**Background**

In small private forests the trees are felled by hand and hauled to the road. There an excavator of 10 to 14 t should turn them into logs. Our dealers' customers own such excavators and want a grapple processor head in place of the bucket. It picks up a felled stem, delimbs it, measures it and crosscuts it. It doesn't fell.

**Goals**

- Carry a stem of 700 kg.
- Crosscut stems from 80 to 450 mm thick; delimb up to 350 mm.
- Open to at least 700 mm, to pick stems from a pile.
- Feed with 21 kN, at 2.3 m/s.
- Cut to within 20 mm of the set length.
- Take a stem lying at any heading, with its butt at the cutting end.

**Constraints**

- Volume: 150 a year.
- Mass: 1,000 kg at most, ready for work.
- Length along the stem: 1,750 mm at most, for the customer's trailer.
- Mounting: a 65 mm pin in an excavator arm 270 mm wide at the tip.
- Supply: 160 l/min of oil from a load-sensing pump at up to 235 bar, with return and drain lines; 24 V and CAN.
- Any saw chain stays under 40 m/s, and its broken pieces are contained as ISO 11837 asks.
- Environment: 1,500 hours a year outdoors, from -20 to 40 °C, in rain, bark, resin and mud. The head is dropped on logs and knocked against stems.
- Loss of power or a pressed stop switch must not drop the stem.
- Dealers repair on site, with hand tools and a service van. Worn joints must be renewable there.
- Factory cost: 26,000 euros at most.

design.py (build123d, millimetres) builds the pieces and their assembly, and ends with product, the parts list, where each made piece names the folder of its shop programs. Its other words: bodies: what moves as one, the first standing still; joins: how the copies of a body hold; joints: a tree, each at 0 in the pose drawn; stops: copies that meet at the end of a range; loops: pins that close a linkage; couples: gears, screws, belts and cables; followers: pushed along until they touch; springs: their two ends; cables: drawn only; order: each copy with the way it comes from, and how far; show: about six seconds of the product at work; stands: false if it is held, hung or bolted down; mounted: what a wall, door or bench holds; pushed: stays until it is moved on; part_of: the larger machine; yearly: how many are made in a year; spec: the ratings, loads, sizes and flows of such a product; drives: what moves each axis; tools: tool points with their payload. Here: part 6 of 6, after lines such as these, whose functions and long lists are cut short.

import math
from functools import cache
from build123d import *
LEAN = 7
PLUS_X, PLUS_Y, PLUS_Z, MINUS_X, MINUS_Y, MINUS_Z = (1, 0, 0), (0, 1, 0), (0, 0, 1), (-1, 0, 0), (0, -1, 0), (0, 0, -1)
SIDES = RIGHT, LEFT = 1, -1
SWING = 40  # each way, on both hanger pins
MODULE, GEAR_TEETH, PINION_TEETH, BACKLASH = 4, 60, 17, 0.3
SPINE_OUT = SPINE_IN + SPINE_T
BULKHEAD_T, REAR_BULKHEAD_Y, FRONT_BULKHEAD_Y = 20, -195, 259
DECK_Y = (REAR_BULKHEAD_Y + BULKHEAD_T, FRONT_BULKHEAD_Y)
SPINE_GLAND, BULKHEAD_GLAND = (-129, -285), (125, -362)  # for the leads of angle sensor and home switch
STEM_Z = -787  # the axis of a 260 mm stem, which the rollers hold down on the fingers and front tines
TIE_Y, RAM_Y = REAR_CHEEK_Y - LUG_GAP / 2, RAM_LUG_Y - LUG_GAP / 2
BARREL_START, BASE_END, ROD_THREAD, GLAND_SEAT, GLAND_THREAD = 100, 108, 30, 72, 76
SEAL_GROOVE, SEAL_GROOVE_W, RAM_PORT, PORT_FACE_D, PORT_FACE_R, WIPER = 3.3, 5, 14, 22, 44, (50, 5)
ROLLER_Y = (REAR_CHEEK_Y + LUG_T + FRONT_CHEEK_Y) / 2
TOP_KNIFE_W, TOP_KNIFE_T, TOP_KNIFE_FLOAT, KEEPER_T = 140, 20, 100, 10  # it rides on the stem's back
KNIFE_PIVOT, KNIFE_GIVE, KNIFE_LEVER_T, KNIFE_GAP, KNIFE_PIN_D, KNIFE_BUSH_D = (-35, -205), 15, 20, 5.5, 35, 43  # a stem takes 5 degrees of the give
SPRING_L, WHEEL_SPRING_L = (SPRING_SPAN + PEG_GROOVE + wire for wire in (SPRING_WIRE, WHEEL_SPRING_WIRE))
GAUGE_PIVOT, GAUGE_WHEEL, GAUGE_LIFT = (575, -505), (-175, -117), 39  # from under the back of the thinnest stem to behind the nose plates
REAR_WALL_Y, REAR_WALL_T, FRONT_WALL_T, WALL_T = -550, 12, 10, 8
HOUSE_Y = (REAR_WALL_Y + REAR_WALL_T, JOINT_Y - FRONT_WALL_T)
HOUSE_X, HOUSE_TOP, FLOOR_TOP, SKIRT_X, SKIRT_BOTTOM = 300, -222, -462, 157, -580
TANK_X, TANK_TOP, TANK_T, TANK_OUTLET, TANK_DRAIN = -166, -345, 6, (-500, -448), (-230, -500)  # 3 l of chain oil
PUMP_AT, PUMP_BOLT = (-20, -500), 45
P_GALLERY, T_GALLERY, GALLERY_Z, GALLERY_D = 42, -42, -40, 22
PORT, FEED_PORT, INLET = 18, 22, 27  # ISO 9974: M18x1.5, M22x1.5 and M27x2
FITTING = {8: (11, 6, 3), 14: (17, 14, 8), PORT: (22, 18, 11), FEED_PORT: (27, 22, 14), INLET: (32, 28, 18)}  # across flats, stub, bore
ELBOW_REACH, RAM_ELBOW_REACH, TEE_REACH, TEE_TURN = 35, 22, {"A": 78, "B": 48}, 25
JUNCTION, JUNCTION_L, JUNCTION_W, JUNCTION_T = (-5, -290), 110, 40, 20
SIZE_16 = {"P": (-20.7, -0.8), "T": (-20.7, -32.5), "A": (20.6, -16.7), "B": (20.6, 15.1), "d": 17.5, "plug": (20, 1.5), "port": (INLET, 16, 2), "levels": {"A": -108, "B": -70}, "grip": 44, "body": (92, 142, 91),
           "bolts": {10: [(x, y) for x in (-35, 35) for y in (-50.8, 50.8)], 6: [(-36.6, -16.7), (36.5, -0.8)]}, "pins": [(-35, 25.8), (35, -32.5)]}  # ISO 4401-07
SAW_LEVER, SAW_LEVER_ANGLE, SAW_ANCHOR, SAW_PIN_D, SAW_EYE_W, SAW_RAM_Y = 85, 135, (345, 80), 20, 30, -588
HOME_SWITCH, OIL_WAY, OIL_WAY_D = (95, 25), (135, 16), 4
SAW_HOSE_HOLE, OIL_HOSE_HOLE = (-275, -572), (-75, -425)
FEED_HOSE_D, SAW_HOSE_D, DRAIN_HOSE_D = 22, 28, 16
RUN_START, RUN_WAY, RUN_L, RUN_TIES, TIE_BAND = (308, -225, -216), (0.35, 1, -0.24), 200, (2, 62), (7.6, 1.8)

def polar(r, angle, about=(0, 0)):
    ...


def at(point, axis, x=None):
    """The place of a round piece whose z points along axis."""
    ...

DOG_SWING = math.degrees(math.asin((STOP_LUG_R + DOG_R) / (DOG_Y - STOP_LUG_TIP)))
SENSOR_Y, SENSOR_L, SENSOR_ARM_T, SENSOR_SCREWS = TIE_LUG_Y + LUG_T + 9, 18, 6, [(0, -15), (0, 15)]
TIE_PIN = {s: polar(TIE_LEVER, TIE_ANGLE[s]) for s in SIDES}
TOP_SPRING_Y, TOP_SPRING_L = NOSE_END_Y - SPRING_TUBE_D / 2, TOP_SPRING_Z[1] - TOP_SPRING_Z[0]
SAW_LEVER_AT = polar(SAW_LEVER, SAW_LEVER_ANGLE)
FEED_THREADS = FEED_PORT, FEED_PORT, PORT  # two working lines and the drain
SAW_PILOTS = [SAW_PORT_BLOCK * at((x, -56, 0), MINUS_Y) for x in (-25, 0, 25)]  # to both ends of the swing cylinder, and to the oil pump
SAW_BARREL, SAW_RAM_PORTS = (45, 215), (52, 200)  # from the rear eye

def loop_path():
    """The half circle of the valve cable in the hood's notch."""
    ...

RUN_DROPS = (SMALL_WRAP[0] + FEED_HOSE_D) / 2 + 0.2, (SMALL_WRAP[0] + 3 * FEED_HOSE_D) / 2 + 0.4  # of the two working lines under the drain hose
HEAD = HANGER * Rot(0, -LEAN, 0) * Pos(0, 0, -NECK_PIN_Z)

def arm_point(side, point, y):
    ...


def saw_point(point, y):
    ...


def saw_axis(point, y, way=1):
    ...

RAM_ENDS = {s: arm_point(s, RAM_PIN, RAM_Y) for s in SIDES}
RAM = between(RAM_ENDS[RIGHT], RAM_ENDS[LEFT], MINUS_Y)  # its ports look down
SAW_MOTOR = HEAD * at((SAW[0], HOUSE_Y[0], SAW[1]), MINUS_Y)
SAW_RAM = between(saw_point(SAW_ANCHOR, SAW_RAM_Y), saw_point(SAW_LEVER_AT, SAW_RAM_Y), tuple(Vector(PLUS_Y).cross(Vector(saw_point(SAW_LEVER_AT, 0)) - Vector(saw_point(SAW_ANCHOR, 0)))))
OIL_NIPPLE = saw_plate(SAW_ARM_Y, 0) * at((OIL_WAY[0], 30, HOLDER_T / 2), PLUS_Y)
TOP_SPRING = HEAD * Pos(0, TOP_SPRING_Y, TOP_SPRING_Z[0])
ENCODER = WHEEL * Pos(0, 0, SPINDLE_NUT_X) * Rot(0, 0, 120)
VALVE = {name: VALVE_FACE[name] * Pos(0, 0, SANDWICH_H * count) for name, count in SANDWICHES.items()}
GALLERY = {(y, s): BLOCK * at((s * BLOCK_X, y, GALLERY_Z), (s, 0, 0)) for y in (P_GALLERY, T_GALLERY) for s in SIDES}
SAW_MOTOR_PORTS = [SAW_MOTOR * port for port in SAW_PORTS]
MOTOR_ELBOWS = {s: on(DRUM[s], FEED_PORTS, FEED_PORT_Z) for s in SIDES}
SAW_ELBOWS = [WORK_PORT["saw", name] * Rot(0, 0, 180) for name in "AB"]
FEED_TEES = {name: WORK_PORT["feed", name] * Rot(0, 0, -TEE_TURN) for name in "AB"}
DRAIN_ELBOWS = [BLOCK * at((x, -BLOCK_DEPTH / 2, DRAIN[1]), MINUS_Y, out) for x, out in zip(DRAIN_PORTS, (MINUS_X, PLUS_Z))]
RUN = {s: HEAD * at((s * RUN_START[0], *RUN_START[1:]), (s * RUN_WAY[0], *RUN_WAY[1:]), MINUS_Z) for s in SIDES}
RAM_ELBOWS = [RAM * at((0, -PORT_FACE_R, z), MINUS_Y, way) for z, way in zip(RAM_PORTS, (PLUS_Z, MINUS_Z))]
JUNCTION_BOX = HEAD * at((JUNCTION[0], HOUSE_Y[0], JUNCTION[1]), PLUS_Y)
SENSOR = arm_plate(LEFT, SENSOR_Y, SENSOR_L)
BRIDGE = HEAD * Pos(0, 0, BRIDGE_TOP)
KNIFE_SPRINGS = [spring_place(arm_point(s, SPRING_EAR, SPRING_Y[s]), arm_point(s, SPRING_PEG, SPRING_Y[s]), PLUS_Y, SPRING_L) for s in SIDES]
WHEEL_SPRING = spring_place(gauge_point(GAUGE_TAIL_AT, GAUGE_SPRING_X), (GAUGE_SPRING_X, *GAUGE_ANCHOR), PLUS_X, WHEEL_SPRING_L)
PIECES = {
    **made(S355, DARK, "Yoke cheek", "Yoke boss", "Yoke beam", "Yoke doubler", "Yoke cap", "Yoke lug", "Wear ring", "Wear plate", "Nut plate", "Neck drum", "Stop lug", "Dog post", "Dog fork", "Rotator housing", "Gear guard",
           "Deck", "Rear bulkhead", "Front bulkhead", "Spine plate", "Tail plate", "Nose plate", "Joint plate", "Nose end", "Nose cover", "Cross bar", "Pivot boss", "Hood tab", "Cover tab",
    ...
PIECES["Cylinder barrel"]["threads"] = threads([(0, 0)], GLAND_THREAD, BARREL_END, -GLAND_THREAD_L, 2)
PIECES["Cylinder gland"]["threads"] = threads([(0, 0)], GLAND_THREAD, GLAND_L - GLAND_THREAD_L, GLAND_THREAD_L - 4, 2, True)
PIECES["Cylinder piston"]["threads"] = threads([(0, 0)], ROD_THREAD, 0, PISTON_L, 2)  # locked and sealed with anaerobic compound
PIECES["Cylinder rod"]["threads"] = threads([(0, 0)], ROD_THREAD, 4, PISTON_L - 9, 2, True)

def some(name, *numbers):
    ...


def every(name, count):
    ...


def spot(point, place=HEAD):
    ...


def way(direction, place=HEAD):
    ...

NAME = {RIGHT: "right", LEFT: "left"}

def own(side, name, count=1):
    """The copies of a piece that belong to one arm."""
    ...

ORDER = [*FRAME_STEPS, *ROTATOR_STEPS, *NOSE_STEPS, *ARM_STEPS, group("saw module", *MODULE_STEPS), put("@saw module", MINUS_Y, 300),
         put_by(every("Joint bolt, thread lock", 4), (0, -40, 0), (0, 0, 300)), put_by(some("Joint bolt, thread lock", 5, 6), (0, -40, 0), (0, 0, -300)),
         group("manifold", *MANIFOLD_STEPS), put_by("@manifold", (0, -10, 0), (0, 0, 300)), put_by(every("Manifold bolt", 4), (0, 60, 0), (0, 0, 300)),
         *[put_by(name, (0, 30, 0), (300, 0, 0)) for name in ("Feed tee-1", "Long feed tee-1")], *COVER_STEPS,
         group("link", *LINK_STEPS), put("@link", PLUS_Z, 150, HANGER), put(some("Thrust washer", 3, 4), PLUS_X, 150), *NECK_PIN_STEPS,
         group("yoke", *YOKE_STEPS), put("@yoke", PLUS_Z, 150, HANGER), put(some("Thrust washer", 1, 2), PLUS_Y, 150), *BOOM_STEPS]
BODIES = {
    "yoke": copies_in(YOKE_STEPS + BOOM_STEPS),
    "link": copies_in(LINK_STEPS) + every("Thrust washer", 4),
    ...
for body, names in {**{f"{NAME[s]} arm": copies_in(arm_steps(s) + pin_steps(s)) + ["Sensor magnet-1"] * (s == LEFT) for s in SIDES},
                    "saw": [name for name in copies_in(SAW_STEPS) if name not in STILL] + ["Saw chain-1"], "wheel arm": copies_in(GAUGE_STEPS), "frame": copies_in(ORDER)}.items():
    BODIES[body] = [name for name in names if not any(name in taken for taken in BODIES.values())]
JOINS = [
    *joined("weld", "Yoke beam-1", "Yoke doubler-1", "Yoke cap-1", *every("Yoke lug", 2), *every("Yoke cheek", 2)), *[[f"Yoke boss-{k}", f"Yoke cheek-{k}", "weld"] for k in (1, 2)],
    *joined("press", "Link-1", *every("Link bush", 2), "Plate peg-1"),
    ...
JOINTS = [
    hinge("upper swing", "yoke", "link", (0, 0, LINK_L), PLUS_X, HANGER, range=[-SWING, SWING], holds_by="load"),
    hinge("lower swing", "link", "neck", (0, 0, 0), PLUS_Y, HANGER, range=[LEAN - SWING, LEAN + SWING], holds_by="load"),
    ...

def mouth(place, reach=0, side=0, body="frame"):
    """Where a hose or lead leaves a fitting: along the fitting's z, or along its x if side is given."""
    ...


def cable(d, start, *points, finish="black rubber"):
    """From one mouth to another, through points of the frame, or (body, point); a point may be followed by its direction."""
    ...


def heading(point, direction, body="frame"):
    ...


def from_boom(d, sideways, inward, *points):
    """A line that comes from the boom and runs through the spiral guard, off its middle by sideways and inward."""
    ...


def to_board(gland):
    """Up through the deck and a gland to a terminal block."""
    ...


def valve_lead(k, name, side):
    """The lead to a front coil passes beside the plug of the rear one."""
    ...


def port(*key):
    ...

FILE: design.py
def outlet(place, thread, reach=ELBOW_REACH, body="frame"):
    return mouth(place, reach, FITTING[thread][1] + 4, body)


def feed_hoses(side, *inside):
    """The lower and the upper working line and the drain of one feed motor. Each has its own way inside the hood; then they run together, and loop down between the cheeks."""
    arm, m = f"{NAME[side]} arm", lambda x, y, z: (side * x, y, z)
    ends = [outlet(MOTOR_ELBOWS[side][k], FEED_THREADS[k], body=arm) for k in ((0, 1, 2) if side == RIGHT else (1, 0, 2))]  # the motors turn against each other
    starts = [*(outlet(FEED_TEES[name] * Rot(0, 0, -90 * (side == LEFT)), INLET, TEE_REACH[name]) for name in "AB"), port("drain", RIGHT) if side == RIGHT else outlet(DRAIN_ELBOWS[1], PORT)]
    run = lambda drop, length: heading(tuple((HEAD.inverse() * RUN[side] * Pos(drop, 0, length)).position), m(*RUN_WAY))
    loops = [(RUN_DROPS[1], RUN_TIES[-1] + 20, m(379, -50, -316), m(360, 17, -377), m(309, 17, -465)),
             (RUN_DROPS[0], RUN_L - 30, m(397, 32, -313), m(368, 73, -386), m(307, 78, -459)),
             (0, RUN_L, m(386, 38, -294), m(354, 61, -374), m(291, 44, -474))]
    return [cable(d, start, *points, run(drop, 0), run(drop, length), top, (arm, middle), (arm, low), end)
            for d, start, points, (drop, length, top, middle, low), end in zip((FEED_HOSE_D, FEED_HOSE_D, DRAIN_HOSE_D), starts, inside, loops, ends)]


SAW_PILOT_MOUTHS = [mouth(SAW_MOTOR * p, 14) for p in SAW_PILOTS]
SAW_RAM_MOUTHS = [mouth(SAW_RAM * at((0, 0, z), MINUS_X), 30, body="saw barrel") for z in SAW_RAM_PORTS]
PUMP_MOUTHS = [mouth(HEAD * at((PUMP_AT[0] + x, PUMP_AT[1] + y, FLOOR_TOP + z), out)) for x, y, z, out in ((-25, 0, 22, MINUS_X), (0, 20, 64, PLUS_Y), (-20, 0, 64, MINUS_X))]
CABLE_LOOP = [heading(tuple(loop_path() @ (k / 4)), tuple(loop_path() % (k / 4))) for k in range(5)]

# Oil: the excavator's load-sensing pump gives 160 l/min at up to 235 bar, so that 210 bar are left across a motor. Pressure, return and drain hoses run through the spiral guard
#   to the manifold, whose four valves feed the rotator motor (2 hoses, 9 l/min, with crossover relief), the arm cylinder (2, 42 l/min), both feed motors in parallel (2 and a drain each)
#   and the saw motor (2 and a drain). The two small valves have orifice inserts, which set these flows.
#   Arms: the reducing valve sets the grip; the counterbalance valves hold it, open either side to tank at 250 bar, and are released by hand to empty the accumulator on the gripping side.
#   Feed: the proportional valve ramps down and creeps to the length. Its spool joins both lines to tank in neutral, through throttles, so the motors never run dry; the crossover cartridge takes the shock.
#   The saw motor's port block passes 120 bar on to the swing cylinder (2) and the chain oil pump (1), and parks the bar when the saw valve is off.
#   Chain oil: tank -> pump -> bar holder -> the bar's own oil hole. Hose ferrules and swivel nuts are not drawn
# Electrics: one rail of 24 V from the excavator, through the cab's stop button and lock lever; without it all valves spring to neutral. It draws 6 A at most.
#   Boom cable (24 V, 0 V, CAN high, CAN low) -> control board J1, fuse F1 (12 A); converter U1 gives 3.3 V, 0.5 A to the controller U2 and the CAN driver U3.
#   Q1 to Q7 -> J2 -> valve cable -> junction box -> one lead to each coil: rotation 2 and arms 2 (1.3 A each), feed 2 (pulsed) and saw 1 (1.6 A each).
#   Every coil is switched at both ends: Q8 gives the 24 V to six coils, Q9 to the saw's alone. U2 reads both back, and so finds a chafed core or a failed transistor before it enables them.
#   Saw home switch -> J3, angle sensor (stem diameter) -> J4, length encoder -> J5, angle sensor (rotation) -> J6, each with 24 V, 0 V and its signals.
#   From the rotation's angle and speed U2 shuts its valve ahead of either stop, so that the crossover relief brakes the head; it inches the rest of the way, as it does when the sensor fails.
CABLES = [
    from_boom(32, 29, 0, mouth(GALLERY[P_GALLERY, LEFT], 30)),
    from_boom(36, -27, 0, mouth(GALLERY[T_GALLERY, LEFT], 30)),
    from_boom(16, 2, -34, (-281, -392, -293), (-232, -429, -311), port("drain", LEFT)),
    from_boom(9, 2, 36, (-258, -376, -218), (-231, -354, -226), (-212, -317, -273), (-173, -247, -271), (0, -212, -255), (110, -212, -267), (160, -175, -276), (181, -50, -290), *to_board(0)),
    cable(13, port("rotation", "A"), (-65, -245, -318), (-135, -207, -324), (-154, -152, -340), port("rotator motor", "B")),
    cable(13, port("rotation", "B"), (-65, -246, -289), (-141, -209, -297), (-160, -151, -321), port("rotator motor", "A")),
    cable(13, port("arms", "A"), (54, -228, -318), (135, -203, -317), (187, -130, -321), (183, 38, -375), (151, 150, -398), outlet(RAM_ELBOWS[0], RAM_PORT, RAM_ELBOW_REACH, "barrel")),
    cable(13, port("arms", "B"), (52, -230, -289), (127, -198, -291), (163, -130, -306), (145, -15, -425), (150, 105, -475), (112, 185, -425), outlet(RAM_ELBOWS[1], RAM_PORT, RAM_ELBOW_REACH, "barrel")),
    *feed_hoses(RIGHT, [(234, -282, -263), (277, -270, -255)], [(199, -286, -251), (269, -272, -233)], [(243, -432, -284), (253, -381, -206), (268, -300, -196)]),
    *feed_hoses(LEFT, [(31, -246, -250), (-126, -258, -242), (-245, -283, -244)], [(33, -277, -214), (-129, -284, -216), (-241, -286, -218)],
                [(-123, -503, -234), (-219, -481, -216), (-251, -383, -200), (-271, -302, -199)]),
    cable(SAW_HOSE_D, outlet(SAW_ELBOWS[0], INLET), (-179, -286, -351), (-217, -284, -422), (-212, -340, -543), (-243, -377, -580), mouth(SAW_MOTOR_PORTS[1], 30)),
    cable(SAW_HOSE_D, outlet(SAW_ELBOWS[1], INLET), (-226, -268, -345), (-252, -264, -407), (-220, -313, -555), (-252, -357, -607), mouth(SAW_MOTOR_PORTS[0], 30)),
    cable(13, outlet(DRAIN_ELBOWS[0], PORT), (-217, -496, -326), (-249, -437, -329), (-236, -366, -296), (-242, -313, -292), (-274, -280, -327), (-278, -292, -452), (-262, -380, -527), mouth(SAW_MOTOR_PORTS[2], 30)),
    cable(10, SAW_PILOT_MOUTHS[0], (-385, -481, -504), (-299, -493, -534), (-267, -544, -569), SAW_RAM_MOUTHS[1]),
    cable(10, SAW_PILOT_MOUTHS[1], (-365, -482, -521), (-295, -505, -560), (-262, -545, -580), (-200, -578, -560), (-155, -588, -505), SAW_RAM_MOUTHS[0]),
    cable(8, SAW_PILOT_MOUTHS[2], (-343, -501, -538), (-285, -541, -592), (-198, -584, -579), (-100, -588, -490),
          heading((OIL_HOSE_HOLE[0], REAR_WALL_Y, OIL_HOSE_HOLE[1] - 6), (0, 1, 0.3)), (-84, -468, -411), (-48, -442, -400), PUMP_MOUTHS[1]),
    cable(10, mouth(HEAD * at((TANK_X + TANK_T, *TANK_OUTLET), PLUS_X), 30), PUMP_MOUTHS[0]),
    cable(6, PUMP_MOUTHS[2], heading((OIL_HOSE_HOLE[0], REAR_WALL_Y, OIL_HOSE_HOLE[1] + 8), MINUS_Y), (-80, -592, -375), (-150, -610, -305), (-310, -626, -415), mouth(OIL_NIPPLE, 20, body="saw")),
    cable(9, mouth(JUNCTION_BOX * at((JUNCTION_L / 2, 0, JUNCTION_T / 2), PLUS_X)), (150, -510, -265), (185, -400, -160), *CABLE_LOOP, (195, -263, -211), (195, -215, -263), (198, -160, -285), (195, -20, -302), *to_board(1)),
    *[valve_lead(k, name, side) for k, (name, side) in enumerate((("saw", 1), ("rotation", -1), ("rotation", 1), ("arms", -1), ("arms", 1), ("feed", -1), ("feed", 1)))],
    cable(5, mouth(saw_axis(HOME_SWITCH, HOUSE_Y[0]), 26), (-295, -470, -568), (-190, -400, -496), (-174, -280, -480), (-165, -257, -380), (-90, -250, -342), (80, -271, -346), (117, -253, -358),
          *[heading((BULKHEAD_GLAND[0], y, BULKHEAD_GLAND[1]), PLUS_Y) for y in (REAR_BULKHEAD_Y - 25, DECK_Y[0] + 2)], (128, -123, -340), (170, 30, -315), *to_board(2)),
    cable(5, mouth(SENSOR * at((-20, 0, SENSOR_L - 7), MINUS_X)), (-206, -129, -375), (-179, -129, -305),
          *[heading((s * (SPINE_OUT + 25), *SPINE_GLAND), PLUS_X) for s in (LEFT, RIGHT)], (140, -79, -285), (150, 50, -301), *to_board(3)),
    cable(5, mouth(ENCODER * at((0, 0, 20), (*polar(1, -30), 0)), 22, body="wheel arm"), (55, 370, -520), heading((35, 269, -475), MINUS_Y), (43, 140, -465), heading((82, 70, -450), PLUS_X), (165, 110, -340), *to_board(4)),
    cable(5, mouth(BRIDGE * at((20, 0, 7), PLUS_X)), heading((82, 25, -445), PLUS_X), (145, 58, -385), (180, 58, -320), *to_board(5))]

product = {
    "name": "Grapple processor head",
    "yearly": 150,
    "pieces": PIECES,
    "bodies": BODIES,
    "joins": JOINS,
    "joints": JOINTS,

    "stops": [*[{"joint": "upper swing", "at": s * SWING, "between": ["Link-1", "Yoke beam-1"]} for s in SIDES],
              *[{"joint": "lower swing", "at": LEAN + s * SWING, "between": ["Link-1", "Neck cap-1"]} for s in SIDES],
              *[{"joint": "rotation", "at": s * 180, "between": ["Stop dog-1", "Dog fork-1"]} for s in SIDES],
              *[{"joint": "stop dog", "at": s * DOG_SWING, "between": ["Stop dog-1", "Dog fork-1"]} for s in SIDES],
              *[{"joint": f"{NAME[s]} knife", "at": end, "between": own(s, "Knife lever") + own(s, "Stop peg")} for s in SIDES for end in (0, KNIFE_GIVE)],
              *[{"joint": "top knife", "at": end, "between": ["Top knife plate-1", sleeve]} for end, sleeve in zip((0, TOP_KNIFE_FLOAT), some("Guide sleeve", 1, 3))],
              *[{"joint": "wheel float", "at": end, "between": ["Measuring arm-1", bar]} for end, bar in zip((0, GAUGE_LIFT), every("Cross bar", 2))]],
    "loops": [{"between": ["tie link", "left arm"], "at": spot(arm_point(LEFT, TIE_PIN[LEFT], TIE_Y)), "axis": way(PLUS_Y)},
              {"between": ["rod", "left arm"], "at": spot(RAM_ENDS[LEFT]), "axis": way(PLUS_Y)},
              {"between": ["saw rod", "saw"], "at": spot(saw_point(SAW_LEVER_AT, SAW_RAM_Y)), "axis": way(PLUS_Y)}],
    "couples": [{"follows": "pinion", "drive": "rotation", "ratio": GEAR_TEETH / PINION_TEETH, "between": ["Rotator pinion-1", "Rotator gear-1"]}],
    "followers": [{"joint": "stop dog", "between": ["Stop dog-1", "Stop lug-1"], "pushed": True}],
    "springs": [*[{"copy": own(s, "Tension spring")[0], "from": [f"{NAME[s]} arm", spot((0, 0, 0), place)], "to": [f"{NAME[s]} knife", spot((0, 0, SPRING_L), place)]} for s, place in zip(SIDES, KNIFE_SPRINGS)],
                {"copy": "Wheel spring-1", "from": ["wheel arm", spot((0, 0, 0), WHEEL_SPRING)], "to": ["frame", spot((0, 0, WHEEL_SPRING_L), WHEEL_SPRING)]},
                {"copy": "Top knife spring-1", "from": ["top knife", spot((0, 0, 0), TOP_SPRING)], "to": ["frame", spot((0, 0, TOP_SPRING_L), TOP_SPRING)]}],
    # rated at 210 bar, peak at the relief valve's 250 bar; the saw's swing works at 120 bar. The rollers pull with 21 kN at 2.3 m/s.
    "drives": [{"joint": "rotation", "by": ["Rotator motor-1", "Rotator motor shaft-1"], "rated": 1000, "peak": 1200, "speed": 150},
               {"joint": "arm stroke", "by": ["Cylinder barrel-1", "Cylinder piston-1"], "rated": 80000, "peak": 96000, "speed": 180},
               *[{"joint": f"{NAME[s]} roller", "by": own(s, "Feed motor") + own(s, "Feed motor hub"), "rated": 1950, "peak": 2300, "speed": 720} for s in SIDES],
               {"joint": "saw swing", "by": ["Saw cylinder-1", "Saw cylinder rod-1"], "rated": 300, "peak": 325, "speed": 60},
               {"joint": "saw sprocket", "by": ["Saw motor-1", "Saw motor shaft-1"], "rated": 60, "peak": 72, "speed": 48000}],
    "tools": [{"on": "Finger-1", "at": spot((0, ROLLER_Y, STEM_Z)), "payload_kg": 700}],  # the stem lies on both fingers, between the rollers
    "cables": CABLES,
    "order": ORDER,
    "show": [{"move": {"arm stroke": -200, "rotation": -35}, "seconds": 1.3},
             {"move": {"arm stroke": -40, "rotation": 0, "wheel float": 14, "top knife": 45, "right knife": 5, "left knife": 5}, "seconds": 1.2},
             {"move": {"right roller": 1080, "left roller": 1080, "measuring wheel": -2400, "upper swing": 4}, "seconds": 1.5, "steady": True},
             {"move": {"saw swing": 85, "saw sprocket": 3600, "upper swing": 0}, "seconds": 1.5},
             {"move": {"saw swing": 0, "arm stroke": 0, "wheel float": 0, "top knife": 0, "right knife": 0, "left knife": 0}, "seconds": 1.4}],
    "stands": False,
    "mounted": ["Boom pin-1"],
    "part_of": "excavator",
    "spec": {"grams": 900000,
             "volts": 24, "watts": 150,
             # a limb that stalls the feed; the rollers hold the stem against it, so this force stays in the head and does not reach the hanger
             "loads": [*[{"on": blade, "newtons": 21000, "way": way(MINUS_Y)} for blade in ("Top blade-1", "Knife blade-1")], {"in": "Cylinder barrel-1", "bar": 250}],
             "flows": [{"of": "oil", "bar": 250, "in": spot((0, 0, 20), GALLERY[P_GALLERY, LEFT]), "out": spot((*SIZE_16["P"], -2), VALVE["feed"]), "bore": 16},
                       {"of": "oil", "bar": 250, "in": spot((0, 0, 10), RAM_ELBOWS[0]), "out": spot((0, 0, BASE_END + 30), RAM), "bore": 6}]},
}
